We build loading cells around pairs of lathes and need a two-axis gantry loading robot to carry workpieces between the machines and a conveyor.
We expect to take about 40 a year, each for a different customer's hall.

1. Travel at least 5.3 m along the gantry at 1.3 m/s. Lift at least 700 mm at 0.9 m/s.
2. Payload 100 kg including our grippers. At times all of it hangs from one end seat.
3. Our grippers need three seats in a row square to the travel, 890 mm apart. Each takes two M16 bolts 174 mm apart, with 10 mm of adjustment along their line. The seats must come down to 700 mm above the floor.
4. Keep 6.7 m free between the columns, up to 1.5 m high. The robot may be 10 m long, and nothing may rise above 4.2 m in any position.
5. Total mass at most 4.2 t. Floors are up to 15 mm out of level.
6. Return to a taught position within 0.1 mm.
7. Three-shift work among chips and coolant mist. Parts that wear on the long travel must be changed on site with the frame standing.
8. The load must not drop if power or air fails. The lift must lock mechanically for service.
9. Our cabinet gives 400 V three-phase for 5.8 kW of motors in all, 24 V, and air at 6 bar. Its lines arrive at the foot of one column in two size 10B connector hoods. We supply the fence.
10. Show the robot's state across the hall, and watch four stations along the gantry.
11. Works cost of 45,000 euros each, without cabinet and grippers.

## Design

**What moves, and what it weighs**

1. I estimate the carriage at 255 kg and the ram with its crossbar at 173 kg, both still to be weighed. With the payload, 528 kg travels and 273 kg lifts. I choose 2 m/s² for travel, so speeding up takes 528 × 2 = 1,056 N. The laden ram weighs 2.7 kN.

**One beam, with the load hanging behind it**

2. The beam is one hollow section, 450 × 300 × 12 and 8,640 long, on two columns of the same tube at 8,150 centres. The ram hangs 355 behind its centre. Twin beams with the ram between them would remove the torque, but a second beam of this section adds 1.15 t and takes the estimated 3.7 t past the limit. A lighter pair would still need two beams aligned to each other, which works against the price.

3. Sag with free ends is 5,200 × 8,150³ / (48 × 210,000 × 475 × 10⁶) = 0.6 mm. With the payload on the rear seat, the torque is 1.7 kN × 0.355 m + 0.98 kN × 1.245 m = 1.8 kN m, before the carriage's own share. The closed tube then twists about 0.085 mrad at mid-span, or 0.14 mm at the seats, 1.65 m lower. Six diaphragms keep the section square.

**A true track on a beam that is never milled**

4. Machining an 8.6 m beam means hired time on a very large mill, 40 times a year, and the cost aim rules it out. Instead, short milled sole bars are jacked straight on the welded beam and bedded in resin. Hardened guideways, 35 × 60 and 1,432.6 long, stand in them. Each full sole bar bridges a guideway joint, so the rollers meet no step beyond the guideways' own tolerance.

5. The carriage runs on four yoke rollers of 72 mm for weight and lift, and eight cam followers of 80 mm for side load. About the guideway, ram and payload give 1.5 kN m. Over the 590 between upper and lower followers that is 2.6 kN, or 1.3 kN on each of two. Profile rails would be simpler, but a worn block must run off the rail's end. Here each roller box comes off by itself.

6. The carriage's main plates are 25 mm aluminium, screwed and dowelled. In steel, back plate and deck alone would add about 130 kg. That needs 260 N more, and the motor has only 210 N in hand, before friction, within its continuous rating.

**Six metres at 1.5 m/s**

7. A 2 kW servo drives a rack through a 10:1 reducer and a 32-tooth, module 3 pinion. At 3,000 rpm this gives 1.51 m/s. Rated force is 6.4 × 10 × 0.95 / 0.048 = 1,267 N; peak is 3.8 kN. A 50 mm ball screw 6.5 m long would whirl near 300 rpm, which is only 0.2 m/s with a 40 mm lead.

8. Hydraulic absorbers end the travel. They meet ½ × 528 × 1.51² = 600 J, plus 3.8 kN × 48 mm = 180 J if the drive still pushes, and take 1,870 J. The mean force is 16 kN, which sizes braces and feet.

**A ram that neither drops nor overheats its motor**

9. The ram is a 200 × 150 × 6 tube on two size 25 rails in four blocks. An 80 mm air cylinder with a 25 mm rod pulls 4,536 mm² × 0.46 MPa = 2.1 kN, so the motor holds about 0.6 kN laden. A counterweight of 210 kg would do the same, but needs 420 N more in travel.

10. The remaining 3.8 kW of the cabinet's allowance goes to the lift. Through 7:1 and a 28-tooth, module 2 pinion the motor gives 15 × 7 × 0.95 / 0.028 = 3.6 kN and 1.05 m/s, so it lifts the full load without air. Its brake holds 20 × 7 / 0.028 = 5.0 kN. At peak force I estimate 17 kN on the reducer's front taper roller bearing, against a static rating of 54 kN. A 20 mm service pin locks the ram at three heights.

11. The cylinder stands beside the ram, with its body on the carriage, so it adds nothing to the height of the raised ram.

12. The crossbar is a 200 × 100 × 4 tube. An end load gives 0.98 kN × 0.84 m at the neck, or 7 MPa in the tube alone. The neck without its webs and ribs sees 0.98 kN × 0.89 m / 37 cm³ = 24 MPa; steel yields at 235 or more. Fatigue of the welds is still to be worked out. The crossbar's three tabs have slots that give each M16 bolt 12 mm either way.

**Chips, oil and lines**

13. Oiled felts wipe the guideways and a brush on the carriage's right end sweeps the travel rack, except for the last 0.6 m at the left. The pinion runs there too, so a second brush must be added on the left end, whose roller box is already tapped for it. One pump feeds the felt pinions on both racks, the lift's guide blocks, the upper wipers and two oilers below.

14. Lines rise from the two connectors through a duct into a tray, and reach the carriage by an energy chain. Its upper run would have to span about 3 m freely, so I use a gliding chain, which lies on its lower run and on plastic rails. A three-lamp tower stands on the beam, and four distance sensors hang in front of it. Their leads enter the beam through grommets; the tower's leaves it by a gland, the sensors' by grommets.

15. Looking level from the beam's face, 2.1 m up, the sensors would look over the workpieces, since the seats rise only to 0.635 + 0.79 = 1.43 m. Straight down from the beam they would look between two seats. So aluminium arms carry them 890 − 355 = 535 in front of the beam's centre, where they look straight down on the line of the front seats from 2.0 m.

**Making 40 a year**

Forty sets don't pay for casting patterns or press tools.
- Frame, ram and crossbar: sawn tube with laser-cut or flame-cut plate, welded and painted.
- Tray, duct and guard: 2 mm sheet, laser-cut and bent. Their long edges are broken by hand.
- Carriage: aluminium plate, routed, milled or laser-cut; small parts sawn from flat bar.
- Sensor arms: aluminium flat bar, sawn and drilled.
- Sole bars, roller boxes and mesh plates: milled. The ram's rail and rack seats are milled after welding.
- Pinions: hobbed, case hardened and ground.
- Bought: guideways, racks, rails, rollers, motors, reducers, cylinder, absorbers, chains, sensors.

**Assembly and service**

- Ream the dowel holes of deck and back plate, the lift drive's hangers and back plate, and ram and crossbar flanges in pairs, before painting.
- Align the sole bars and pour their beds.
- Stand the columns loose on their feet, bolt on the beam, brace and level. Then dowel the joints and bond the anchors through the hollow levelling screws.
- Fit guideways, racks and absorbers.
- Build carriage and ram on the bench, hang them on the upper guideway, then add the lower roller boxes and set the eccentrics.
- Set both gear meshes; fit cylinder, crossbar, tray, duct, chains and lines.
- To change a roller, pin the ram, prop the carriage and slacken the box's eccentrics. Take out its screws, its axle and, on an upper box, the oil tube, draw its dowel by the thread, and take the box off the guideway.

**Check against the brief**

1. Travel: met, 5.86 m between limit switches, at 1.51 m/s. Lift: 790 mm, at up to 1.05 m/s, but still open. Both axes slow to 0.15 m/s near their ends, from 250 mm before a travel stop and 85 mm before a lift stop. Between these slow zones lie 5.4 m of travel, but only 800 − 2 × 85 = 630 mm of lift, and speeding up takes part of each. If the buyer wants 700 mm of lift clear of the slow zones, which is still to be asked, the stroke must grow by 70 mm.
2. Payload: met by calculation for drives and crossbar; the complete carriage is to be load tested.
3. Seats: met; they come down to 635 mm.
4. Room: met. 7.5 m is free between the feet, length is 8.78 m, and the highest point with the ram up is 3.63 m.
5. Mass: estimated at 3.7 t, to be weighed. Levelling: met, with 35 mm between pads and base plates.
6. Repeatability: to be tested. Reducer play alone is 0.07 mm at the pinion, so stations must be approached from one side.
7. Three-shift life: to be tested. Change on site: met for rollers, felts, brush, energy chain, glide rails, single lengths of guideway and rack, and the travel pinion, which at 102 mm passes the mesh plate's 110 mm opening.
8. Holding: met by calculation, 5.0 kN against 2.7 kN; brake to be tested. The grippers must keep their own grip. Lock: met, as the pin loads the ram's wall with only 2.7 kN / (20 × 6) = 22 MPa.
9. Supply: met, 2.0 + 3.8 = 5.8 kW, with two size 10B inlets.
10. Signals: tower met. The four sensors look straight down on the front seats' line, from 2.0 m against 1.43 m for the raised seats; their view of each station is to be tested. This needs a workpiece under the front seat at each station, which each hall's layout must confirm. The leftmost sensor stands 3,037 − 2,945 = 92 mm beyond the last position of the seat's middle, so it misses a workpiece centred there that is less than 184 mm wide along the travel. Its arm and grommets must move 92 mm to the right.
11. Cost: not costed; parts and hours must be priced before release. Standard tube, the bedded track and the absence of tooling serve it.

Trade-offs I accept:
- The twist differs between empty and laden, and by 0.13 mm at the seats between a load on the front and on the rear seat, so each state needs its own taught positions.
- The gliding chain needs its supplier's agreement and a running test.
- Racks and pinions are open and rely on the fence.
- The resin beds are sheared when beam and guideways warm unequally. This one stays open until the shear stress is worked out.
- Parts reamed together stay in sets, and a spare must be reamed to its mate.

design.py (build123d, millimetres) builds the pieces and their assembly, and ends with product, the parts list, where each made piece names the folder of its shop programs. Its other words: bodies: what moves as one, the first standing still; joins: how the copies of a body hold; joints: a tree, each at 0 in the pose drawn; stops: copies that meet at the end of a range; couples: gears, screws, belts and cables; cables: drawn only; order: each copy with the way it comes from, and how far; show: about six seconds of the product at work; stands: false if it is held, hung or bolted down; mounted: what a wall, door or bench holds; carries: the load of its use; yearly: how many are made in a year; spec: the ratings, loads, sizes and flows of such a product; drives: what moves each axis; tools: tool points with their payload; tolerances: datums, sizes and fits that matter, by piece. Part 1 of 6:

FILE: design.py
"""Two-axis gantry loading robot: a roller carriage (X) on a box beam, and an air-balanced ram (Z) with a crossbar."""
import math
from dataclasses import dataclass, replace

from build123d import *


UP, DOWN, LEFT, RIGHT, FRONT, REAR = (0, 0, 1), (0, 0, -1), (-1, 0, 0), (1, 0, 0), (0, -1, 0), (0, 1, 0)
BOTH = (-1, 1)
ON_BASE = (Align.CENTER, Align.CENTER, Align.MIN)
PITCH = {4: 0.7, 5: 0.8, 6: 1, 8: 1.25, 10: 1.5, 12: 1.75, 16: 2, 20: 2.5}  # ISO 261 coarse
CLEARANCE = {4: 4.5, 5: 5.5, 6: 6.6, 8: 9, 10: 11, 12: 13.5, 16: 17.5, 20: 22}  # ISO 273 medium
PLAY = 0.04  # running and slip fits, off the shaft
EDGE_BREAK, PLATE_BREAK = 0.3, 0.5  # 45 degrees, on milled edges and sheet, and on heavy plate and tube; small pieces are tumbled
WASHER_T = 1.6  # ISO 7089 M6 and M8
RECESS_D, HEAD_SUNK = 15, 9  # counterbore for an ISO 4762 M8 head; racks and rails are sunk as deep

# ---------------------------------------------------------------- sizes: feet and columns
TUBE_DEEP, TUBE_WIDE, TUBE_WALL, TUBE_R = 450, 300, 12, 30  # EN 10219
FACE_Y = TUBE_WIDE / 2
COLUMN_X = 4075
BASE_L, BASE_W, BASE_T, BASE_R, BASE_Y, BASE_TOP = 620, 910, 30, 35, 165, 85
FOOT_X, FOOT_PITCH = 272, 280
PAD_D, PAD_H, PAD_CHAMFER, PAD_SEAT_D, PAD_SEAT = 90, 20, 3, 37, 2
FOOT_BORE = 24  # the floor is drilled 22 through screw and pad when the whole frame stands level
LEVEL_D, LEVEL_PITCH, LEVEL_L, LEVEL_AF, LEVEL_HEAD, LEVEL_RELIEF, LEVEL_RELIEF_D, LEVEL_CHAMFER = 36, 2, 90, 41, 14, 4, 33, 1.5
ANCHOR_D, ANCHOR_L = 20, 155  # 170 more is bonded into the floor
ANCHOR_RESIN_H = 15  # the resin that bonds the rod is topped up so far in the pad, and takes up its play
CAP_L, CAP_W, CAP_T, CAP_R, BEAM_BOTTOM = 730, 430, 30, 3, 2060
CAP_Z = BEAM_BOTTOM - 2 * CAP_T
CAP_BOLT_Y, CAP_BOLT_PITCH, CAP_DOWEL_D, CAP_DOWEL_L = 185, 124, 12, 50
SEAT_HOLE_D, JACK_TRAVEL = 20, 3  # the beam floats on its bolts, between the jack screws, until it is dowelled
# No mill takes a column or the beam: caps and seats are levelled plate, and the feet bring them face to face
COLUMN_L = CAP_Z - BASE_TOP
GUSSET_T, GUSSET_Y, REAR_GUSSET_X = 15, 110, 145
REAR_GUSSET, SIDE_GUSSET, HEAD_GUSSET, SEAT_RIB = (300, 900), (50, 765), (250, 610), (60, 420)  # reach, height
JACK_BLOCK, JACK_BLOCK_X = (90, 56, 15), 4180

# ---------------------------------------------------------------- sizes: beam, braces and X guide
BEAM_END = 4320
BEAM_Z, BEAM_TOP = BEAM_BOTTOM + TUBE_DEEP / 2, BEAM_BOTTOM + TUBE_DEEP
CAP_X = BEAM_END - CAP_L / 2
SPLICE_X = 2620  # the saw takes 6 m: three lengths, butt welded near the braces and ground flush
LEFT_SPAN, MIDDLE_SPAN, RIGHT_SPAN = (-BEAM_END, -SPLICE_X), (-SPLICE_X, SPLICE_X), (SPLICE_X, BEAM_END)
LIFT_HOLE_D, LIFT_HOLE_X = 64, (785, 2285, 3785)
SPARE_HOLES, SPARE_HOLES_X = (115, 32), -4210  # tapped, for a duct at the other end
COVER_T, COVER_CORNER = 8, 42
DIAPHRAGM_T, DIAPHRAGM_HOLE, DIAPHRAGM_X = 8, 140, (2100, 3100, 3860)  # each within reach of a tube end
DIAPHRAGM_GAP, DIAPHRAGM_CORNER, SEAM_NOTCH = 3, 28, 30  # a side, off the bore as measured; the notch clears the tube's seam
BRACE_PLATE, BRACE_PAD, BRACE_BOLTS = (550, 155, 20), (530, 135, 25), (432, 74)
BRACE_BOLT_HOLE_D, BRACE_WASHER = 28, (21, 50, 6)  # each plate floats 4 each way under DIN 6340 washers
BRACE_HEAD, BRACE_FOOT, BRACE_MIDDLE = (3093, 2260), (3947, 1405), (3532, 1846)  # x, z
BRACE_L, BRACE_W, BRACE_T, BRACE_HOLE_D, BRACE_HOLE_PITCH = 1360, 100, 15, 32, 390
WAY_W, WAY_H, WAY_FRONT, WAY_SCREW_Z, UPPER_WAYS, LOWER_WAYS = 35, 60, 90, 15, 6, 5
# Guideways and racks lie in milled sole bars, which bridge their joints. The bars are jacked straight and parallel within 0.05 on the
# welded beam and bedded in resin; the bed, 2 to 11 thick, takes up the tube's bow and depth
SOLE_W, SOLE_H, SOLE_T, BED_T = 80, 40, 14, 6
SOLE_HOLD_Y, SOLE_JACKS = 91, 46  # each hold-down screw stands between two jack screws
SOLE_REAR, SOLE_Z = WAY_FRONT + WAY_W + SOLE_T, BEAM_TOP + BED_T
BED_W = FACE_Y - TUBE_R - SOLE_REAR + SOLE_W
WAY_Y, WAY_Z, WAY_TOP = WAY_FRONT + WAY_W / 2, SOLE_Z + SOLE_T, SOLE_Z + SOLE_T + WAY_H
X_END, CARRIAGE_X = 2950, -2940  # the carriage's centre where it meets a shock absorber, and as it stands
STOP_BLOCK, STOP_HOLE_D, LOCK_RING_D, LOCK_RING_T = (80, 150, 125), 65, 76, 9.5  # behind the beam
ABSORBER_D, ABSORBER_PITCH, ABSORBER_L, ABSORBER_BODY, ABSORBER_STROKE, ABSORBER_ROD, BUTTON_D = 64, 2, 225, 140, 48, 20, 48
X_FLAG, X_FLAG_X, X_TRACK_Y = (140, 25, 8), (3250, -2690), (-35, -3, 30)  # tracks: right limit, left limit, slow-down
SLOW_FLAG, X_SLOW = (300, 25, 8), 250  # each begins so far before a shock absorber; all flags are fitted to the switches' gap
STATION, STATION_X, STATION_EXIT_Z, STATION_HOLE_D = (64, 68, 48), (-3037, -1696, 1454, 2911), 2126, 30
STATION_ARM = (70, 530, 12)  # under the beam; its front end carries a sensor, whose plug stands in the hole
TOWER_X, TOWER_Y, TOWER_STAND, TOWER_SHEET, TOWER_D, TOWER_FOOT, TOWER_POLE, TOWER_LAMP = 4216, 8, 120, 6, 42, 20, 92, 64
TOWER_BACK, TOWER_CHEEK, TOWER_CHEEK_T, TOWER_CHEEK_Y = 36, (64, 100), 4, 26

# ---------------------------------------------------------------- sizes: tray and duct
SHEET_T = 2
TRAY_W, TRAY_H, TRAY_LIP, TRAY_Y, TRAY_Z, TRAY_L = 150, 75, 10, -295, 2448, 1575
TRAY_START, TRAY_END, LID_START, LID_SKIRT = -4070, 4330, -310, 26
BRACKET_X = [TRAY_START + k * TRAY_L for k in range(6)] + [4025]
BRACKET_W, BRACKET_T, BRACKET_REACH, BRACKET_DROP, BRACKET_WEB, BRACKET_RIB = 50, 6, 252, 350, (118, 305), (228, 32)
LUG_W, LUG_T, LUG_LEG, LUG_X = 24, 3, 30, 13
# The X chain glides: its upper run sinks onto the lower run, and beyond the anchor it lies in a pair of rails on each tray lid
X_CHAIN_REVERSE_R = 1500  # its links bend back to this radius, and so let the upper run down from the bend and the bracket
GLIDE_L, GLIDE_W, GLIDE_H, GLIDE_T, GLIDE_Z = TRAY_L - 10, 45, 25, 8, TRAY_Z + TRAY_H + SHEET_T
GLIDE_PLAY, GLIDE_FLARE, GLIDE_TIP, GLIDE_RAMP_ANGLE = 3, 5, 2, 15  # play on each side of the chain, and the lead-ins
GLIDE_SCREWS, GLIDE_PITCH, GLIDE_SCREW_Y = 5, 360, 31
GLIDE_HOLE_D, GLIDE_RECESS_D, GLIDE_SLOT_R, GLIDE_FLOAT = 7.5, 13, 3.5, 5  # fixed at its middle, a rail grows so far in its slots
STANDOFF_D, STANDOFF_L, GLIDE_THREAD = 7.1, 6, 5  # clinched into the lid before it is coated, the standoffs locate the rails
GLIDE_SUNK = 4.2  # each screw tightens on its standoff, just above the floor of its recess
BUTTON_SCREW_L, BUTTON_HEAD, BUTTON_COLLAR, BUTTON_KEY = 8, (9.5, 2.75), (11.8, 1), 3  # ISO 7380-2 M5
DUCT_W, DUCT_DEEP, DUCT_LIP, DUCT_X, DUCT_BACK, DUCT_FOOT = 230, 72, 24, 4205, -290, 165
DUCT_L, DUCT_SEAM = TRAY_Z - DUCT_FOOT, 1400  # bent in two lengths, butt welded and ground flush
DUCT_COVER_L, DUCT_COVER_PITCH = DUCT_L // 2 - 1, 465
STAY_X, STAY_Z, STAY_W, STAY_T, STAY_LEG = (4150, 4230), (310, 1305, BEAM_Z), 50, 6, 40
# Two size 10B bulkhead housings look down inside the duct: their hoods go on from the front, and the cables leave by its open foot
PLUG, PLUG_CUTOUT, PLUG_SCREWS, PLUG_PITCH = (93, 43, 29), (60, 36), (83, 32), 104
PLUG_PLATE, PLUG_Z = (DUCT_W - 2 * SHEET_T - 1, DUCT_DEEP - 2 * SHEET_T - 1, 4), 400
PLUG_Y = DUCT_BACK - SHEET_T - PLUG_PLATE[1] / 2
BEAM_ENTRY, BUSH_D, BUSH_L, GLAND_THREAD = (4125, 2400), 40, 14, 12  # x, z where tower and station leads leave the duct
LEAD_RAIL_L, LEAD_RAIL_W, LEAD_RAIL_T, LEAD_RAIL_Y = TRAY_L - 2, 25, 3, -189  # behind the tray; the stations' leads are tied to it
LEAD_SCREW_Y, STATION_ENTRY_Z = (LEAD_RAIL_W + LEAD_RAIL_T) / 2, TRAY_Z + 8
EARTH_AT, DECK_EARTH_Y, EARTH_LUG_T, EARTH_WASHER_T = (DUCT_X, 560), 160, 1, 0.7  # earth studs in duct, column and deck

# ---------------------------------------------------------------- sizes: carriage
PLATE_T, BACK_Y, BACK_HALF = 25, 235, 428  # the back plate's rear face and half width
BACK_FRONT, STOP_X = BACK_Y - PLATE_T, X_END + BACK_HALF + ABSORBER_L - ABSORBER_BODY / 2
BACK_MID, BACK_HAUNCH = BACK_Y - PLATE_T / 2, (92, 120)  # a haunch stiffens the root of each arm
BLOCK_SEAT, BLOCK_SEAT_DEPTH = (76, 96), 3  # the left blocks lie against their seats' outer wall, and the right ones float
BACK_WINDOW, BACK_WINDOW_Z = (250, 400), 2285
DECK_TOP, DECK_FRONT, TONGUE_HALF, TONGUE_FRONT, DECK_WINDOW, ROUTED_R = 2700, -30, 236, -393, (140, 160), 10
DECK_Z, CARRIAGE_BOTTOM = DECK_TOP - PLATE_T, 2 * BEAM_Z - DECK_TOP
BOX_X, BOX_L, BOX_H, BOX_R = 420, 160, 100, 20
BOX_Z = DECK_TOP - BOX_H
DECK_HALF, DECK_LOBE, DECK_SCREW_X, DECK_DOWEL_X = BOX_X - 0.5, (50, 260), (70, 120, 210), 180  # the lobe bears the head buffer
DOWEL_D, DOWEL_L, TIE_GRIP = 10, 30, DECK_Z - BOX_Z  # long screws tie cheeks and X hangers up to the deck
CHEEK, CHEEK_Y, CHEEK_SCREW_Y, CHEEK_TIE_Y = (20, 220, TIE_GRIP), 95, (20, 64, 164), (-2, 42, 140, 188)  # joins an upper box to the deck
OIL_WAY, OIL_WAY_D = (85, 50), 8  # y, z of the oil tube that passes through cheek and box to the wiper's felt
BRUSH, BRUSH_Y, BRUSH_TOP, BRISTLES = (30, 105, 12), 25, 37, (26, 8)
FOLLOWER_D, FOLLOWER_W, FOLLOWER_STUD_D, FOLLOWER_SHANK, FOLLOWER_STUD_L, FOLLOWER_PITCH = 80, 35, 30, 31, 63, 1.5  # KR 80
HOLDER_X, HOLDER_D, HOLDER_THROW, PRELOAD = 102, 50, 1, 0.045  # the follower's thread lies off centre: turning the holder presses it on
HOLDER_L = BOX_H + 0.5  # it stands proud of its box, so that the follower's collar seats on the holder alone and turns with it
HOLDER_Y, HOLDER_TURN = [WAY_Y + s * (WAY_W + FOLLOWER_D) / 2 for s in BOTH], math.degrees(math.asin(PRELOAD / HOLDER_THROW))
HOLDER_FLANGE_D, HOLDER_FLANGE_T, HOLDER_PCD, HOLDER_SLOT, HOLDER_BOSS_D, HOLDER_BOSS_H, HOLDER_FLATS = 86, 10, 66, 40, 30, 10, 24
ROLLER_D, ROLLER_W, ROLLER_X, ROLLER_POCKET, ROLLER_POCKET_R = 72, 29, 55, (92, 29.1, 66), 10.5  # NUTR 30
ROLLER_Z = WAY_TOP + ROLLER_D / 2 - BOX_Z
AXLE_D, AXLE_SEAT_D, AXLE_NOSE_D, AXLE_THROW, AXLE_L, LEAD_IN = 34, 30, 25, 1.5, 165, 1  # turning the axle sets the roller's height
AXLE_HEAD_D, AXLE_HEAD_T, AXLE_PCD, AXLE_SLOT, AXLE_BOSS_D, AXLE_BOSS_H, AXLE_FLATS = 68, 8, 52, 120, 24, 8, 19
AXLE_JOURNAL, AXLE_SEAT_END = (BACK_Y - WAY_Y + s * ROLLER_W / 2 - 0.5 for s in BOTH)  # from under the head
WIPER_W, WIPER_FELT_T, WIPER_PLATE_H, WIPER_PLATE_T, WIPER_Z = 100, 6, 50, 3, 42
SPACER_D, SPACER_L, WIPER_SQUEEZE, OILER_SQUEEZE = 10, 5, 0.6, 4  # the felts are drawn free, into what they press on
SHELF_Z, SHELF_T, SHELF_FRONT = 1885, 20, 130
SHELF_NOTCH, SHELF_SCREW_X = (110, 150), (160, 280)  # the notch lets a hand reach the service pin
OILER, OILER_R, OILER_X, OILER_Y, OILER_POCKET, OILER_POCKET_R = (110, 110, 66), 20, 290, 100, (60, 56, 20), 10.5
OILER_WRAP = 28  # the felt reaches so far up the guideway's flanks
DISTRIBUTOR, DISTRIBUTOR_AT, OUTLET_PITCH, OIL_LANE_Y = (108, 40, 30), (178, 1945), 10, 192  # on the back plate's front
FITTING_THREAD, FITTING_STUD, FITTING_TAP = 6, 6, 8  # an M6 push-in fitting takes each oil tube into back plate or oiler
FITTING_AF, FITTING_L, FITTING_GRIP, FITTING_BORE = 10, 16, 12, 2.5
GUARD_HALF, GUARD_REAR, GUARD_Z = 400, 510, (2292, 2712)
SWITCH_PLATE, SWITCH_PLATE_AT = (155, 255, 8), (328, 32)
X_SWITCH_X, X_SWITCH_Z, SWITCH_GAP, SWITCH_L, SWITCH_SHEET = (262, 325, 388), 2540, 2, 50, 3
Z_SWITCH_X, Z_SWITCH_Y, Z_SWITCH_Z = -135, 305, (2640, 2560, 2480)  # lower slow-down, limit of both ends, upper slow-down
X_CHAIN_END, X_CHAIN_BEND, X_CHAIN_ANCHOR = -365, -553, -345  # end and bend from the carriage's centre, anchor from mid-span
Z_CHAIN_X, Z_CHAIN_FRONT, Z_CHAIN_BEND, Z_CHAIN_ENDS = -332, 165, 2955, (2760, 2460)  # 19 links; the ram's end lies inside the guard
MAST_W, MAST_T, MAST_FOOT, MAST_H, MAST_GUSSET = 176, 4, 160, 427, (130, 225)
CHAIN_SHELF, CHAIN_SHELF_T, CHAIN_RIB, CHAIN_RIB_TAPER, CHAIN_RIB_Y = (284, 196), 6, (240, 34), (80, 22), 88
BRACKET_SLOT_X, BRACKET_SLOT, BACK_SLOT_AT, BACK_SLOT = -303, (86, 90), (-315, 2638), (160, 50)  # cable ways
MOTOR_SLOT_AT, CHAIN_SLOT_AT, SMALL_SLOT = (79, 145), (-362, 189), (50, 30)  # cable ways
BUS_BOX, BUS_BOX_AT, PUMP, PUMP_AT = (60, 180, 32), (-230, 2370), (90, 190, 90), (-345, 2405)  # x, z on the back plate
BUS_ROWS, BUS_PITCH = 6, 28  # two sockets a row
REGULATOR, REGULATOR_AT = (70, 130, 60), (340, 2440)
RECEIVER_D, RECEIVER_L, RECEIVER_DOME, RECEIVER_AT = 160, 380, 50, (350, 2078)  # between the rod and the roller box's screws
DUMP_VALVE, DUMP_PORT_Y = (40, 70, 40), 112  # in the receiver's inlet, below the guard
PIN_X, PIN_Z, PIN_D, PIN_STROKE, PIN_BOSS, PIN_BOSS_SCREWS = -42, 1912, 20, 20, (48, 80, 40), 56  # service pin
PIN_THREAD, PIN_AF, PIN_HEX, PIN_KNOB_D, PIN_KNOB_L, PIN_LEAD_X, PIN_LEAD_HOLE = 30, 36, 12, 33, 22, -140, 18
BOSS_RECESS_D, BOSS_SUNK = 18, 11  # the boss's ISO 4762 M10 heads are sunk, and the pin's hexagon turns over them
PIN_HOLE_D, PIN_STOPS = 20.5, (0, 390, 780)  # the ram has a hole for the pin at these values of Z
STRIKER, STRIKER_SCREWS = (180, 66, 20), 150  # under the back plate, for the whole face of the foot buffer

# ---------------------------------------------------------------- sizes: ram and crossbar
RAM_W, RAM_DEEP, RAM_WALL, RAM_R, RAM_Y, RAM_FOOT, RAM_L = 200, 150, 6, 12, 355, 950, 1790
RAM_FRONT = RAM_Y - RAM_DEEP / 2
RAM_SLOT, RAM_SLOT_Z, RAM_WINDOW, RAM_WINDOW_Z, WINDOW_R = (36, 165), [245 + 330 * k for k in range(5)], (85, 70), 80, 8
RAIL_PAD_W, RAIL_PAD_T, RAIL_PAD_OPENING, RAIL_PAD_TIE = 197, 12, 139, 30  # one frame carries both rails
RACK_PAD_W, RACK_PAD_T, RACK_SHOULDER_W, SHOULDER_H, RACK_DOWEL_D = 35, 10, 16, 3, 6  # rails and rack lie against shoulders
RAIL_X, RAIL_W, RAIL_H, RAIL_L, RAIL_PITCH, RAIL_Z = 86, 23, 22, 1720, 60, 1845  # size 25 profile rail
BLOCK_W, BLOCK_L, BLOCK_H, BLOCK_SCREWS, BLOCK_PORT, BLOCK_Z = 70, 84, 36, (57, 45), 35, (2000, 2600)  # size 25 flanged block
FLANGE_W, FLANGE_L, FLANGE_T, FLANGE_HOLE, FLANGE_SCREW_Y = 250, 280, 15, 60, 122
HEAD_T, HEAD_NOSE_W, FOOT_NOSE_W, NOSE_FRONT = 20, 110, 70, 176
HEAD_BUFFER_D, HEAD_BUFFER_Y, FOOT_BUFFER_D, FOOT_BUFFER_Y, BUFFER_L, BUFFER_STUD = 80, 218, 63, 210, 45, 16
HEAD_Z, BUFFER_POST_L = RAM_FOOT + RAM_L + FLANGE_T, 65
Z_RANGE = (DECK_TOP + BUFFER_L - HEAD_Z, CARRIAGE_BOTTOM - STRIKER[2] - RAM_FOOT - BUFFER_POST_L - BUFFER_L)
Z_RACK_START, Z_RACK_BACK = 1176, 340
Z_FLAG, LIMIT_LEAD = (130, 20, 8), 5  # a flag passes its slow-down switch, and meets the limit switch so far before the buffer
Z_FLAG_Z = [Z_SWITCH_Z[1] - end + s * (LIMIT_LEAD - Z_FLAG[0] / 2) for s, end in zip(BOTH, Z_RANGE)]
ARM_T, ARM_TOP, ARM_RIGHT = 6, 2836, 65
VALVE, VALVE_COILS, VALVE_AT = (50, 70, 65), (36, 44, 20), (318, 1075)
RAM_ENTRY, VALVE_HOLE_D = (390, 2470), 32  # y, z where the lines of the Z chain enter the ram
UNDER_CHAIN = Z_CHAIN_ENDS[1] - 60  # z where they pass under the chain's end
CYLINDER_X, CYLINDER_TOP, CYLINDER_W, CYLINDER_BORE, CYLINDER_CAP, ROD_D = 222, 3215, 94, 80, 40, 25
CYLINDER_STROKE, PISTON_L, ROD_OUT = 870, 27, 15  # 35 of the stroke lie beyond each end of Z, more than the buffers give
CYLINDER_L = CYLINDER_STROKE + PISTON_L + 2 * CYLINDER_CAP
CYLINDER_SCREWS, CYLINDER_SUNK, PORT_D, PORT_PITCH = 70, 12, 16.7, 1.337  # SU80 screw square; ISO 228 G3/8 port
COLLAR, COLLAR_Z, COLLAR_SCREWS, TRUNNION = (130, 150, 60), 2745, (70, 34), 25
MOUNT, EAR, EAR_T = (170, 86, PLATE_T), (85, 82), 20
MOUNT_Y = RAM_Y - COLLAR[1] / 2
ROD_PAD, ROD_ARM, ROD_ARM_Z, ROD_GUSSET, RIB_T = (90, 280, 12), (145, 60, 30), 1255, (60, 210), 8
JOINT_D, JOINT_NECK, JOINT_L, JOINT_CAP, ROD_THREAD = 52, 28, 65, 20, 40
BAR_L, BAR_W, BAR_H, BAR_WALL, BAR_R, BAR_Z = 1900, 100, 200, 4, 10, 750
BAR_TOP = BAR_Z + BAR_H / 2
BAR_END, BAR_END_CORNER, BAR_WINDOW, BAR_WINDOW_PITCH = (112, 208, 5), 12, (120, 90), 865
NECK_W, NECK_L, NECK_H, NECK_WEB_W, RIB_SLOT, RIB_SLOT_AT = 80, 100, RAM_FOOT - 2 * FLANGE_T - BAR_TOP, 220, (110, 22), (185, 30)
TAB, TAB_PITCH, TAB_SLOT, TAB_SLOT_PITCH = (240, 50, 10), 890, (42, CLEARANCE[16]), 174  # slots for the grippers' M16 bolts
STRIP, STRIP_AT = (1110, 16, 8), (730, 687)

# ---------------------------------------------------------------- sizes: drives
MOTOR_W, MOTOR_PCD, MOTOR_SHAFT_D, MOTOR_SHAFT_L, MOTOR_FLANGE_T = 130, 145, 22, 50, 12  # 130 frame servo
BRAKE_L, ENCODER_L, SOCKET_OFFSET, SOCKET_END = 50, 38, 79, 34
MOTOR_GROOVE, MOTOR_GROOVE_PITCH, ENCODER_BOSS = (8, 3), 44, (70, 4)
SPIGOT_D, SPIGOT_H, REDUCER_W, REDUCER_FLANGE_T, REDUCER_PCD, REDUCER_L, RING_GEAR_D = 110, 5, 120, 15, 130, 140, 96  # size 120 reducer
OUTPUT_BORE, OUTPUT_D, OUTPUT_W, OUTPUT_Z = 35, 62, 18, (2, 28)  # two taper roller bearings 32007, back to back
GEAR_Z = OUTPUT_Z[1] + OUTPUT_W
SHAFT_D, SHAFT_SHOULDER, SHAFT_END, KEY, KEYWAY_TOP = 25, 6, 53, (8, 7, 40), 15.8  # DIN 6885 key
PINION_L, PINION_FACE, PINION_HUB_D, PINION_HUB_R, BACKLASH, PRESSURE_ANGLE = 48, 29, 42, 1, 0.12, 20
END_WASHER_D, END_WASHER_T = 38, 7
MESH_PLATE, MESH_SCREWS, MESH_HOLE, MESH_TRAVEL = (220, 130, 20), (180, 90), 13, 5
X_HANGER_T, Z_HANGER_T, HANGER_H, JACK_PLATE = 30, 40, 90, (210, 75, 10)
HANGER_TIES, HANGER_SCREWS, HANGER_DOWELS = 36, 26, 66  # pitches
FELT_TEETH, FELT_W, FELT_HEX, POST_W, Z_POST_H, X_FELT_X, Z_FELT_Z = 18, 22, 20, 25, 40, 180, 2275
X_RATIO, Z_RATIO, X_TEETH, Z_TEETH, EFFICIENCY = 10, 7, 32, 28, 0.95

# ---------------------------------------------------------------- sizes: cables, hoses and plugs
BEND, TIE_PITCH = 4, 600  # bend radius in diameters
POWER_D, ENCODER_D, BUS_D, AIR_D, BALANCE_D, VALVE_LEAD_D, GRIPPER_AIR_D, FIELD_LEAD_D, LEAD_D = 12, 8, 9, 12, 16, 7, 8, 5, 4
CLAMP, CLAMP_RISE, CLAMP_SCREWS = (112, 20, 42), 32, 98
TRAY_CLAMP_X, DUCT_CLAMP_Z, DECK_CLAMP_Y = (-200, 3900), (800, 2200), 60
UNDER_DECK, BEHIND_PUMP, LANE_PITCH, LEAD_PITCH = DECK_Z - CLAMP_RISE, 350, 14, 6  # z and y of the runs on the carriage, and their spacing
LEADS_Y, LEADS_Z = 92, UNDER_DECK + 14  # where the switches' leads cross under the deck
TRUNK = (ENCODER_D, POWER_D, BUS_D, ENCODER_D, POWER_D, AIR_D, LEAD_D)  # from the duct to the carriage; the last is the earth wire
LANES = [k * LANE_PITCH / 2 for k in (-5, -3, -1, 1, 3, 5, 0)]
PLUG_REACH, PLUG_MODULE, CONTACT_PITCH, STATION_TAIL = 28, (13, 34, 12), 11, 14
INLETS = ((0, 0, 0), (1, -1, -1), (0, 0, 1), (0, 1, 0), (1, 0, -1), (1, 1, -1), (1, 0, 1))  # connector, module and row of each line of the trunk


@dataclass(frozen=True)
class Motor:
    """A 130 frame servo: torques in N m; length without brake and encoder; turn is where its sockets point."""
    watts: int
    rated: float
    peak: float
    brake: int
    rpm: int
    length: int
    turn: int


@dataclass(frozen=True)
class Rack:
    module: int
    size: int
    teeth: int
    hole_y: int
    screw: int
    screws: int

    @property
    def length(self):
        return self.teeth * math.pi * self.module

    @property
    def screw_pitch(self):
        return self.length / self.screws

    @property
    def pitch_line(self):
        return self.size - self.module


@dataclass(frozen=True)
class Chain:
    """An energy chain bent about the origin. Its runs lie along +x; each end is screwed on so far outside its run's middle."""
    width: int
    height: int
    radius: int
    pitch: int
    runs: tuple
    ends: tuple

    @property
    def faces(self):
        return [side * (self.radius + end) for side, end in zip(BOTH, self.ends)]

    @property
    def outside(self):
        return self.radius + self.height / 2


@dataclass(frozen=True)
class Fold:
    """Bent sheet, centred on z = 0. The metal lies left of the line through the corners, and bends have one thickness as inside radius."""
    corners: tuple
    t: float
    length: float


@dataclass(frozen=True)
class Bore:
    """A machined hole. With a pitch it is tapped; with fit it is reamed or bored; sink is a countersink's diameter."""
    at: tuple
    along: tuple
    d: float
    depth: float
    blind: bool = False
    pitch: float = 0
    fit: bool = False
    sink: float = 0

    @property
    def drill_d(self):
        return round(self.d - self.pitch - (0.3 if self.fit else 0) + 0.001, 1)

    @property
    def drill_depth(self):
        return self.depth + 3 * self.pitch + (2 if self.fit else 0)

    @property
    def point(self):
        return 0.3 * self.drill_d if self.drill_d <= 25 else 0


MOTORS = {"X": Motor(2000, 6.4, 19.1, 16, 3000, 175, 0), "Z": Motor(3800, 15, 30, 20, 2500, 241, 90)}  # Z lifts the full load without air
X_RACK, Z_RACK = Rack(3, 29, 152, 11, 8, 8), Rack(2, 24, 200, 9, 6, 10)
WAY_L, WAY_SCREWS, WAY_PITCH = X_RACK.length, X_RACK.screws, X_RACK.screw_pitch
X_PINION_R, Z_PINION_R = X_RACK.module * X_TEETH / 2, Z_RACK.module * Z_TEETH / 2
X_FELT_R, Z_FELT_R = X_RACK.module * FELT_TEETH / 2, Z_RACK.module * FELT_TEETH / 2
X_PITCH_Y, Z_PITCH_Y = WAY_FRONT - X_RACK.pitch_line, Z_RACK_BACK + Z_RACK.pitch_line
X_DRIVE_AT = (0, X_PITCH_Y - X_PINION_R, DECK_Z - HANGER_H)
Z_DRIVE_AT = (-165, Z_PITCH_Y + Z_PINION_R, 2130)  # behind the beam
HANGER_END = -MESH_PLATE[1] / 2 - MESH_TRAVEL
X_HANGER_L, Z_HANGER_L = MESH_PLATE[1] + MESH_TRAVEL, Z_DRIVE_AT[1] - BACK_Y - HANGER_END
X_FELT_AT, Z_FELT_AT = (X_FELT_X, X_PITCH_Y - X_FELT_R, 2577), (-154, Z_PITCH_Y + Z_FELT_R, Z_FELT_Z)
X_POST_L, Z_POST_L = DECK_Z - X_FELT_AT[2], Z_FELT_AT[1] - BACK_Y + 15
RACK_PAD_L, Z_RACK_Z = 1250, Z_RACK_START + Z_RACK.length / 2
X_CHAIN = Chain(118, 64, 150, 91, (X_CHAIN_ANCHOR - CARRIAGE_X - X_CHAIN_BEND, X_CHAIN_END - X_CHAIN_BEND), (32, -32))
Z_CHAIN = Chain(118, 50, 120, 56, tuple(Z_CHAIN_BEND - z for z in Z_CHAIN_ENDS), (25, 34))
CHAIN_PLATE_L, CHAIN_PLATE_T = 40, 8
X_CHAIN_Z, Z_CHAIN_Y = TRAY_Z + SHEET_T + X_CHAIN.outside, Z_CHAIN_FRONT + Z_CHAIN.outside
CHAIN_SHELF_Z, ARM_Y = X_CHAIN_Z + X_CHAIN.faces[1], Z_CHAIN_Y + Z_CHAIN.faces[1]
GLIDE_Y = X_CHAIN.width / 2 + GLIDE_PLAY + GLIDE_T
X_CHAIN_PARTING = GLIDE_Z + GLIDE_T + SHEET_T - X_CHAIN_Z
STATION_Y = RAM_Y - TAB_PITCH  # the station sensors look straight down on the line of the front seats


def lipped(w, h, lip):
    return ((-w / 2 + lip, h), (-w / 2, h), (-w / 2, 0), (w / 2, 0), (w / 2, h), (w / 2 - lip, h))


LID_HALF = TRAY_W / 2 + SHEET_T
LID_CORNERS = ((LID_HALF + 0.5, SHEET_T - LID_SKIRT), (LID_HALF + 0.5, SHEET_T), (-LID_HALF, SHEET_T), (-LID_HALF, SHEET_T - LID_SKIRT))
TRAY = Fold(lipped(TRAY_W, TRAY_H, TRAY_LIP), SHEET_T, TRAY_L)
END_TRAY = Fold(TRAY.corners, SHEET_T, TRAY_END - BRACKET_X[5])
LID = Fold(LID_CORNERS, SHEET_T, TRAY_L)
END_LID = Fold(LID_CORNERS, SHEET_T, TRAY_END - LID_START - 2 * TRAY_L)
STRAP = Fold(((BRACKET_REACH, 0), (0, 0), (0, -BRACKET_DROP)), BRACKET_T, BRACKET_W)
LUG = Fold(((0, LUG_LEG), (0, 0), (LUG_LEG, 0)), LUG_T, LUG_W)
LOWER_DUCT = Fold(lipped(DUCT_W, DUCT_DEEP, DUCT_LIP), SHEET_T, DUCT_SEAM - DUCT_FOOT)
UPPER_DUCT = Fold(LOWER_DUCT.corners, SHEET_T, TRAY_Z - DUCT_SEAM)
STAY_H = -DUCT_BACK - FACE_Y
STAY = Fold(((-STAY_LEG, 0), (0, 0), (0, STAY_H - STAY_T), (STAY_LEG - STAY_T, STAY_H - STAY_T)), STAY_T, STAY_W)
TOWER_SHELF = TOWER_STAND - TOWER_SHEET
TOWER_BRACKET = Fold(((-78, 0), (-TOWER_BACK, 0), (-TOWER_BACK, TOWER_SHELF), (32, TOWER_SHELF)), TOWER_SHEET, 60)
GUARD_DEEP, GUARD_EDGE = GUARD_REAR - BACK_Y - SHEET_T, BACK_HALF - 2
GUARD = Fold(((-GUARD_EDGE, 0), (SHEET_T - GUARD_HALF, 0), (SHEET_T - GUARD_HALF, GUARD_DEEP), (GUARD_HALF - SHEET_T, GUARD_DEEP),
              (GUARD_HALF - SHEET_T, 0), (GUARD_EDGE, 0)), SHEET_T, GUARD_Z[1] - GUARD_Z[0])
MAST = Fold(((0, MAST_H), (0, 0), (MAST_FOOT, 0)), MAST_T, MAST_W)
CHAIN_BRACKET = Fold(((0, DECK_Z - CHAIN_SHELF_Z), (0, 0), (-CHAIN_SHELF[0], 0)), CHAIN_SHELF_T, CHAIN_SHELF[1])
X_SWITCH_BRACKET = Fold(((-34, 0), (-72, 0), (-72, X_SWITCH_Z - DECK_TOP), (48, X_SWITCH_Z - DECK_TOP)), SWITCH_SHEET, 166)
Z_SWITCH_BRACKET = Fold(((0, Z_SWITCH_Y - BACK_Y + 18), (0, 0), (34, 0)), SWITCH_SHEET, 40)


# ---------------------------------------------------------------- places
def frame(origin, x_way, y_way):
    """A place whose own x and y point these ways."""
    return Plane(origin, x_way, Vector(x_way).cross(Vector(y_way))).location


def aim(origin, way):
    """A place whose own z points this way."""
    return Plane(origin, REAR if abs(Vector(way).X) > 0.9 else RIGHT, way).location


def row(count, pitch):
    return [(k - (count - 1) / 2) * pitch for k in range(count)]


def grid(a, b, z):
    return [(s * a / 2, t * b / 2, z) for s in BOTH for t in BOTH]


def circle_of_four(pcd, z):
    return grid(pcd / math.sqrt(2), pcd / math.sqrt(2), z)


def meshed(offset, radius):
    """The turn of a pinion that has rolled so far from a gap of its rack."""
    return Rot(0, 0, 90 + math.degrees(offset / radius))


CAR = Pos(CARRIAGE_X, 0, 0)
RAM = CAR * Pos(0, RAM_Y, 0)
COLUMNS = [Pos(s * COLUMN_X, 0, BASE_TOP) for s in BOTH]
ENDS = [Rot(0, 0, 180), Rot(0, 0, 0)]
BELOW = Pos(0, 0, 2 * BEAM_Z) * Rot(0, 180, 0)  # from above the beam to beneath it
RUNS = ((Pos(0, 0, 0), UPPER_WAYS), (BELOW, LOWER_WAYS))
BEDS = [side * Pos(0, FACE_Y - TUBE_R - BED_W / 2, BEAM_TOP) for side, _ in RUNS]
FEET = [(s * FOOT_X, BASE_Y + y) for s in BOTH for y in row(4, FOOT_PITCH)]
FLOOR_FEET = [Pos(s * COLUMN_X + x, y, 0) for s in BOTH for x, y in FEET]
LEVEL_TOP = PAD_H - PAD_SEAT + LEVEL_L + LEVEL_HEAD
SEAT_RIBS = [end * frame((CAP_X + x, s * FACE_Y, BEAM_BOTTOM), (0, s, 0), UP) for x in row(3, (CAP_L - GUSSET_T) / 2) for end in ENDS for s in BOTH]
BRACE_PADS = [place for s in BOTH for place in (frame((s * BRACE_HEAD[0], -FACE_Y, BRACE_HEAD[1]), RIGHT, UP),
                                                frame((s * BRACE_FOOT[0], -FACE_Y, BRACE_FOOT[1]), UP, LEFT))]
TRAYS = [frame((x + TRAY_L / 2, TRAY_Y, TRAY_Z), REAR, UP) for x in BRACKET_X[:5]]
LIDS_X = [LID_START + (k + 0.5) * TRAY_L for k in range(2)]
LUGS = [(x - s * LUG_X, s) for x in BRACKET_X for s in BOTH if x - s * LUG_X > TRAY_START]
ABSORBERS = [aim((s * STOP_X, BACK_MID, BEAM_Z), (-s, 0, 0)) for s in BOTH]
EARTH_SEATS = [*[frame((EARTH_AT[0], y, EARTH_AT[1]), DOWN, way) for y, way in ((DUCT_BACK - SHEET_T, RIGHT), (DUCT_BACK, LEFT), (-FACE_Y, RIGHT))],
               CAR * frame((BRACKET_SLOT_X, DECK_EARTH_Y, DECK_Z), FRONT, LEFT)]
EARTH_LUGS = [seat * Pos(0, 0, EARTH_WASHER_T) for seat in EARTH_SEATS]
BEAM_BUSHES = [aim((x, -FACE_Y, z), FRONT) for x, z in (BEAM_ENTRY, *[(x, z) for x in STATION_X for z in (STATION_ENTRY_Z, STATION_EXIT_Z)])]
TOWER = Pos(TOWER_X, TOWER_Y, BEAM_TOP + TOWER_STAND)
LAMPS = [TOWER * Pos(0, 0, TOWER_FOOT + TOWER_POLE + k * TOWER_LAMP) for k in range(4)]
BOXES = [(CAR * side * Pos(hand * BOX_X, 0, BOX_Z), hand) for side in (Pos(0, 0, 0), BELOW) for hand in (1, -1)]
HOLDERS = [box * Pos(hand * HOLDER_X, y, BOX_H) for box, hand in BOXES for y in HOLDER_Y]
SET_HOLDERS = [holder * Rot(0, 0, -side * HOLDER_TURN) for holder, side in zip(HOLDERS, BOTH * len(BOXES))]
FOLLOWERS = [holder * Pos(HOLDER_THROW, 0, -HOLDER_L) for holder in SET_HOLDERS]
AXLES = [box * aim((hand * ROLLER_X, BACK_Y, ROLLER_Z), REAR) for box, hand in BOXES]
ROLLERS = [axle * Pos(AXLE_THROW, 0, WAY_Y - BACK_Y) for axle in AXLES]
WIPERS = [box * frame((hand * BOX_L, WAY_Y, WIPER_Z), (0, hand, 0), UP) for box, hand in BOXES]
DRIVES = {"X": CAR * Pos(X_DRIVE_AT), "Z": CAR * frame(Z_DRIVE_AT, DOWN, FRONT)}
SHAFTS = {"X": DRIVES["X"] * meshed(CARRIAGE_X, X_PINION_R), "Z": DRIVES["Z"] * meshed(Z_RACK_START - Z_DRIVE_AT[2], Z_PINION_R)}
FELTS = {"X": CAR * Pos(X_FELT_AT), "Z": CAR * frame(Z_FELT_AT, DOWN, FRONT)}
CHAINS = {"X": CAR * frame((X_CHAIN_BEND, TRAY_Y, X_CHAIN_Z), RIGHT, UP), "Z": CAR * frame((Z_CHAIN_X, Z_CHAIN_Y, Z_CHAIN_BEND), DOWN, REAR)}
SWITCH_SEATS = ([CAR * Pos(x, y, X_SWITCH_Z) for x, y in zip(X_SWITCH_X, X_TRACK_Y)]
                + [CAR * aim((Z_SWITCH_X, Z_SWITCH_Y, z), LEFT) for z in Z_SWITCH_Z])
SWITCH_REACH = [X_SWITCH_Z - BEAM_TOP - X_FLAG[2] - SWITCH_GAP] * 3 + [-Z_SWITCH_X - RAM_W / 2 - Z_FLAG[2] - SWITCH_GAP] * 3
CYLINDER = RAM * Pos(CYLINDER_X, 0, 0)
CYLINDER_FOOT, JOINT_Z = CYLINDER_TOP - CYLINDER_L, ROD_ARM_Z + ROD_ARM[2]
ROD_Z = JOINT_Z + JOINT_NECK + JOINT_L + JOINT_CAP


def on_back(x, z):
    return CAR * frame((x, BACK_Y, z), LEFT, UP)


PLACES = {
    "Anchor rod": [foot * Pos(0, 0, ANCHOR_L) for foot in FLOOR_FEET],
    "Levelling pad": FLOOR_FEET,
    "Anchor resin": FLOOR_FEET,
    "Levelling screw": [foot * Pos(0, 0, PAD_H - PAD_SEAT) for foot in FLOOR_FEET],
    "Levelling nut": [foot * Pos(0, 0, BASE_TOP) for foot in FLOOR_FEET],
    "Anchor washer": [foot * Pos(0, 0, LEVEL_TOP) for foot in FLOOR_FEET],
    "Anchor nut": [foot * Pos(0, 0, LEVEL_TOP + 3) for foot in FLOOR_FEET],
    "Base plate": [column * Pos(0, 0, -BASE_T) for column in COLUMNS],
    "Left column": COLUMNS[:1],
    "Right column": COLUMNS[1:],
    "Rear gusset": [column * frame((s * REAR_GUSSET_X, FACE_Y, 0), REAR, UP) for column in COLUMNS for s in BOTH],
    "Side gusset": [column * frame((s * TUBE_DEEP / 2, t * GUSSET_Y, 0), (s, 0, 0), UP) for column in COLUMNS for s in BOTH for t in BOTH],
    "Head gusset": [end * frame((COLUMN_X - TUBE_DEEP / 2, s * GUSSET_Y, CAP_Z), LEFT, DOWN) for end in ENDS for s in BOTH],
    "Column cap": [end * Pos(CAP_X, 0, CAP_Z) for end in ENDS],
    "Beam seat": [end * Pos(CAP_X, 0, CAP_Z + CAP_T) for end in ENDS],
    "Seat rib": SEAT_RIBS[:8],
    "End rib": SEAT_RIBS[8:],
    "Jack block": [end * frame((JACK_BLOCK_X, s * CAP_W / 2, CAP_Z + CAP_T), (-s, 0, 0), UP) for end in ENDS for s in BOTH],
    "Left beam": [Pos(sum(LEFT_SPAN) / 2, 0, BEAM_Z)],
    "Middle beam": [Pos(0, 0, BEAM_Z)],
    "Right beam": [Pos(sum(RIGHT_SPAN) / 2, 0, BEAM_Z)],
    "Diaphragm": [end * frame((x, 0, BEAM_Z - DIAPHRAGM_GAP), REAR, UP) for end in ENDS for x in DIAPHRAGM_X],
    "End cover": [end * frame((BEAM_END, 0, BEAM_Z), REAR, UP) for end in ENDS],
    "Brace pad": BRACE_PADS,
    "Brace plate": [pad * Pos(0, 0, BRACE_PAD[2]) for pad in BRACE_PADS],
    "Brace bar": [frame((s * BRACE_MIDDLE[0], -FACE_Y - BRACE_PAD[2] - BRACE_PLATE[2] - BRACE_T / 2, BRACE_MIDDLE[1]), (s, 0, -1), (s, 0, 1)) for s in BOTH],
    "Sole bar": [side * frame((x, SOLE_REAR, SOLE_Z), LEFT, FRONT) for side, ways in RUNS for x in row(ways - 1, WAY_L)],
    "Half sole bar": [side * frame((x, SOLE_REAR, SOLE_Z), LEFT, FRONT) for side, ways in RUNS for x in row(2, (ways - 0.5) * WAY_L)],
    "Upper bed": BEDS[:1],
    "Lower bed": BEDS[1:],
    "Guideway": [Pos(x, WAY_Y, WAY_Z) for x in row(UPPER_WAYS, WAY_L)] + [BELOW * Pos(-x, WAY_Y, WAY_Z) for x in row(LOWER_WAYS, WAY_L)],
    "X rack": [frame((x, WAY_FRONT, WAY_Z), LEFT, FRONT) for x in row(UPPER_WAYS, WAY_L)],
    "Stop block": [frame((s * STOP_X, FACE_Y, BEAM_Z), (-s, 0, 0), (0, 0, s)) for s in BOTH],
    "Shock absorber": ABSORBERS,
    "Absorber plunger": ABSORBERS,
    "Lock ring": [absorber * aim((0, 0, s * STOP_BLOCK[0] / 2), (0, 0, s)) for absorber in ABSORBERS for s in BOTH],
    "X flag": [Pos(x, y, BEAM_TOP) for x, y in zip(X_FLAG_X, X_TRACK_Y)],
    "Slow flag": [Pos(X_SWITCH_X[2] + s * (X_END - X_SLOW + SLOW_FLAG[0] / 2), X_TRACK_Y[2], BEAM_TOP) for s in BOTH],
    "Station arm": [frame((x, STATION_Y + (STATION_ARM[1] - STATION_ARM[0]) / 2, BEAM_BOTTOM), RIGHT, FRONT) for x in STATION_X],
    "Station sensor": [frame((x, STATION_Y, BEAM_BOTTOM - STATION_ARM[2]), RIGHT, FRONT) for x in STATION_X],
    "Tower bracket": [frame((TOWER_X, TOWER_Y, BEAM_TOP), RIGHT, UP)],
    "Tower cheek": [frame((TOWER_X - TOWER_BACK, TOWER_Y + s * TOWER_CHEEK_Y, BEAM_TOP + TOWER_SHELF), RIGHT, DOWN) for s in BOTH],
    "Tower foot": [TOWER],
    "Tower pole": [TOWER * Pos(0, 0, TOWER_FOOT)],
    "Green lamp": LAMPS[:1],
    "Amber lamp": LAMPS[1:2],
    "Red lamp": LAMPS[2:3],

    "Tower cap": LAMPS[3:],
    "Bracket strap": [frame((x, -FACE_Y, TRAY_Z), FRONT, UP) for x in BRACKET_X],
    "Bracket web": [frame((x, -FACE_Y - BRACKET_T, TRAY_Z - BRACKET_T), FRONT, DOWN) for x in BRACKET_X],
    "Open tray": TRAYS[:2],
    "Anchor tray": TRAYS[2:3],
    "Covered tray": TRAYS[3:],
    "End tray": [frame((TRAY_END - END_TRAY.length / 2, TRAY_Y, TRAY_Z), REAR, UP)],
    "Tray end": [frame((TRAY_END, TRAY_Y, TRAY_Z + TRAY_H / 2), REAR, UP)],
    "Tray lug": [frame((x, TRAY_Y + s * TRAY_W / 2, TRAY_Z), (0, s, 0), UP) for x, s in LUGS],
    "Tray lid": [frame((x, TRAY_Y, TRAY_Z + TRAY_H), REAR, UP) for x in LIDS_X],
    "Glide rail": [frame((x, TRAY_Y + s * GLIDE_Y, GLIDE_Z), (-s, 0, 0), (0, -s, 0)) for x in LIDS_X for s in BOTH],
    "End lid": [frame((TRAY_END - END_LID.length / 2, TRAY_Y, TRAY_Z + TRAY_H), REAR, UP)],
    "Lead rail": [Pos(x + TRAY_L / 2, LEAD_RAIL_Y, TRAY_Z) for x in BRACKET_X[:5]],
    "Duct stay": [frame((x, -FACE_Y, z), way, FRONT) for z in STAY_Z for x, way in zip(STAY_X, (RIGHT, LEFT))],
    "Lower duct": [frame((DUCT_X, DUCT_BACK, DUCT_SEAM - LOWER_DUCT.length / 2), LEFT, FRONT)],
    "Upper duct": [frame((DUCT_X, DUCT_BACK, DUCT_SEAM + UPPER_DUCT.length / 2), LEFT, FRONT)],
    "Duct cover": [frame((DUCT_X, DUCT_BACK - DUCT_DEEP, DUCT_FOOT + DUCT_L / 2 + z), RIGHT, UP) for z in row(2, DUCT_L / 2)],
    "Connector plate": [Pos(DUCT_X, PLUG_Y, PLUG_Z)],
    "Base connector": [frame((DUCT_X + x, PLUG_Y, PLUG_Z), RIGHT, FRONT) for x in row(2, PLUG_PITCH)],
    "Earth washer": EARTH_SEATS,
    "Earth lug": EARTH_LUGS,
    "Earth nut": [EARTH_LUGS[0] * Pos(0, 0, EARTH_LUG_T)],
    "Earth screw": [lug * Pos(0, 0, EARTH_LUG_T) for lug in EARTH_LUGS[1:]],
    "Cable clamp": [*[frame((DUCT_X - LANE_PITCH / 2, DUCT_BACK - SHEET_T, z), RIGHT, UP) for z in DUCT_CLAMP_Z],
                    *[frame((x, TRAY_Y, TRAY_Z + SHEET_T), FRONT, RIGHT) for x in TRAY_CLAMP_X],
                    CAR * frame((BRACKET_SLOT_X, DECK_CLAMP_Y, DECK_Z), RIGHT, FRONT)],
    "Cable bush": [aim((BEAM_ENTRY[0], DUCT_BACK - SHEET_T, BEAM_ENTRY[1]), FRONT), CAR * aim((-RAM_W / 2, *RAM_ENTRY), LEFT), *BEAM_BUSHES],
    "Cable gland": [Pos(TOWER_X, TOWER_Y, BEAM_TOP)],
    "X chain": [CHAINS["X"]],
    "X chain loop": [CHAINS["X"]],

    "Back plate": [CAR * frame((0, BACK_Y, BEAM_Z), RIGHT, UP)],
    "Deck": [CAR * Pos(0, 0, DECK_Z)],
    "Deck cheek": [CAR * Pos(hand * (BOX_X - CHEEK[0] / 2), CHEEK_Y, BOX_Z) for _, hand in BOXES[:2]],
    "Shelf": [CAR * Pos(0, 0, SHELF_Z)],
    "Cylinder mount": [CAR * frame((CYLINDER_X, MOUNT_Y, DECK_TOP + MOUNT[1] / 2), RIGHT, UP)],
    "Mount ear": [CAR * frame((CYLINDER_X + s * (MOUNT[0] - EAR_T) / 2, MOUNT_Y - PLATE_T, DECK_TOP), FRONT, UP) for s in BOTH],
    "X hanger": [DRIVES["X"] * Pos(s * MESH_SCREWS[0] / 2, 0, 0) for s in BOTH],
    "Z hanger": [DRIVES["Z"] * Pos(s * MESH_SCREWS[0] / 2, 0, 0) for s in BOTH],
    "X felt post": [FELTS["X"]],
    "Z felt post": [on_back(Z_FELT_AT[0] - POST_W / 2, Z_FELT_Z)],
    "Pin boss": [on_back(PIN_X, PIN_Z)],
    "Striker pad": [CAR * Pos(0, FOOT_BUFFER_Y, CARRIAGE_BOTTOM - STRIKER[2])],
    "Right roller box": [box for box, hand in BOXES if hand > 0],
    "Left roller box": [box for box, hand in BOXES if hand < 0],
    "Roller holder": SET_HOLDERS,
    "Follower stud": FOLLOWERS,
    "Follower ring": FOLLOWERS,
    "Roller axle": AXLES,
    "Roller hub": ROLLERS,
    "Roller ring": ROLLERS,
    "Wiper felt": WIPERS,
    "Wiper plate": [wiper * Pos(0, 0, SPACER_L) for wiper in WIPERS],
    "Rack brush": [CAR * frame((BOX_X + BOX_L, BRUSH_Y, BOX_Z), REAR, UP)],
    "Oiler": [CAR * Pos(s * OILER_X, OILER_Y, SHELF_Z + SHELF_T) for s in BOTH],
    "Oiler felt": [CAR * Pos(s * OILER_X, WAY_Y, SHELF_Z + SHELF_T + OILER[2] - OILER_POCKET[2]) for s in BOTH],
    "Guide block": [on_back(s * RAIL_X, z) * Pos(0, 0, -BLOCK_SEAT_DEPTH) for z in BLOCK_Z for s in BOTH],
    "Mesh plate": [drive * Pos(0, 0, -MESH_PLATE[2]) for drive in DRIVES.values()],
    "Jack plate": [drive * frame((0, HANGER_END, 0), RIGHT, UP) for drive in DRIVES.values()],
    "Shaft key": [shaft * Pos(KEYWAY_TOP - 0.3 - KEY[1], 0, -SHAFT_SHOULDER - PINION_L / 2) for shaft in SHAFTS.values()],
    "End washer": [shaft * aim((0, 0, -SHAFT_SHOULDER - PINION_L), DOWN) for shaft in SHAFTS.values()],
    "X felt axle": [FELTS["X"]],
    "Z felt axle": [FELTS["Z"]],
    "X felt pinion": [FELTS["X"] * meshed(CARRIAGE_X + X_FELT_X, X_FELT_R)],
    "Z felt pinion": [FELTS["Z"] * meshed(Z_RACK_START - Z_FELT_Z, Z_FELT_R)],
    "Switch plate": [CAR * Pos(*SWITCH_PLATE_AT, DECK_TOP)],
    "X switch bracket": [CAR * frame((X_SWITCH_X[1], 0, DECK_TOP), REAR, UP)],
    "Z switch bracket": [CAR * frame((Z_SWITCH_X, BACK_Y, z), LEFT, REAR) for z in Z_SWITCH_Z],
    "Proximity switch": [seat * Pos(0, 0, -reach) for seat, reach in zip(SWITCH_SEATS, SWITCH_REACH)],
    "Switch nut": [seat * side for seat in SWITCH_SEATS for side in (Pos(0, 0, SWITCH_SHEET), Rot(180, 0, 0))],
    "Chain bracket": [CAR * frame((-TONGUE_HALF, TRAY_Y, CHAIN_SHELF_Z), RIGHT, UP)],
    "Chain rib": [CAR * frame((-TONGUE_HALF - CHAIN_SHELF_T, TRAY_Y + s * CHAIN_RIB_Y, CHAIN_SHELF_Z - CHAIN_SHELF_T), LEFT, DOWN) for s in BOTH],
    "Chain mast": [CAR * frame((Z_CHAIN_X, Z_CHAIN_FRONT, DECK_TOP), FRONT, UP)],
    "Mast gusset": [CAR * frame((Z_CHAIN_X, Z_CHAIN_FRONT - MAST_T, DECK_TOP + MAST_T), FRONT, UP)],
    "Z chain": [CHAINS["Z"]],
    "Z chain end": [CHAINS["Z"]],
    "Guard": [CAR * Pos(0, BACK_Y, sum(GUARD_Z) / 2)],
    "Fieldbus box": [on_back(*BUS_BOX_AT)],
    "Oil pump": [on_back(*PUMP_AT)],
    "Oil distributor": [CAR * frame((DISTRIBUTOR_AT[0], BACK_FRONT, DISTRIBUTOR_AT[1]), RIGHT, UP)],
    "Air regulator": [on_back(*REGULATOR_AT)],
    "Air receiver": [on_back(*RECEIVER_AT)],
    "Service pin body": [on_back(PIN_X, PIN_Z)],
    "Service pin": [on_back(PIN_X, PIN_Z)],
    "Cylinder barrel": [CYLINDER * Pos(0, 0, COLLAR_Z)],
    "Cylinder cap": [CYLINDER * Pos(0, 0, CYLINDER_TOP - CYLINDER_CAP)],
    "Cylinder vent": [CYLINDER * Pos(0, 0, CYLINDER_TOP)],
    "Cylinder gland": [CYLINDER * Pos(0, 0, CYLINDER_FOOT)],

    "Ram tube": [RAM * Pos(0, 0, RAM_FOOT)],
    "Foot flange": [RAM * Pos(0, 0, RAM_FOOT - FLANGE_T)],
    "Head flange": [RAM * Pos(0, 0, RAM_FOOT + RAM_L)],
    "Head plate": [RAM * Pos(0, 0, HEAD_Z)],
    "Rail pad": [CAR * frame((0, RAM_FRONT, RAIL_Z), UP, LEFT)],
    "Z rail": [CAR * frame((s * RAIL_X, RAM_FRONT - RAIL_PAD_T, RAIL_Z), UP, LEFT) for s in BOTH],
    "Rack pad": [CAR * frame((-RAM_W / 2, Z_RACK_BACK, Z_RACK_Z), UP, REAR)],
    "Z rack": [CAR * frame((-RAM_W / 2 - RACK_PAD_T, Z_RACK_BACK, Z_RACK_Z), UP, REAR)],
    "Z flag": [CAR * frame((-RAM_W / 2, Z_SWITCH_Y, z), UP, REAR) for z in Z_FLAG_Z],
    "Buffer post": [CAR * Pos(0, FOOT_BUFFER_Y, RAM_FOOT)],
    "Z buffer": [CAR * aim((0, HEAD_BUFFER_Y, HEAD_Z), DOWN)],
    "Foot buffer": [CAR * Pos(0, FOOT_BUFFER_Y, RAM_FOOT + BUFFER_POST_L)],
    "Chain arm": [CAR * frame((0, ARM_Y + ARM_T, HEAD_Z), RIGHT, UP)],
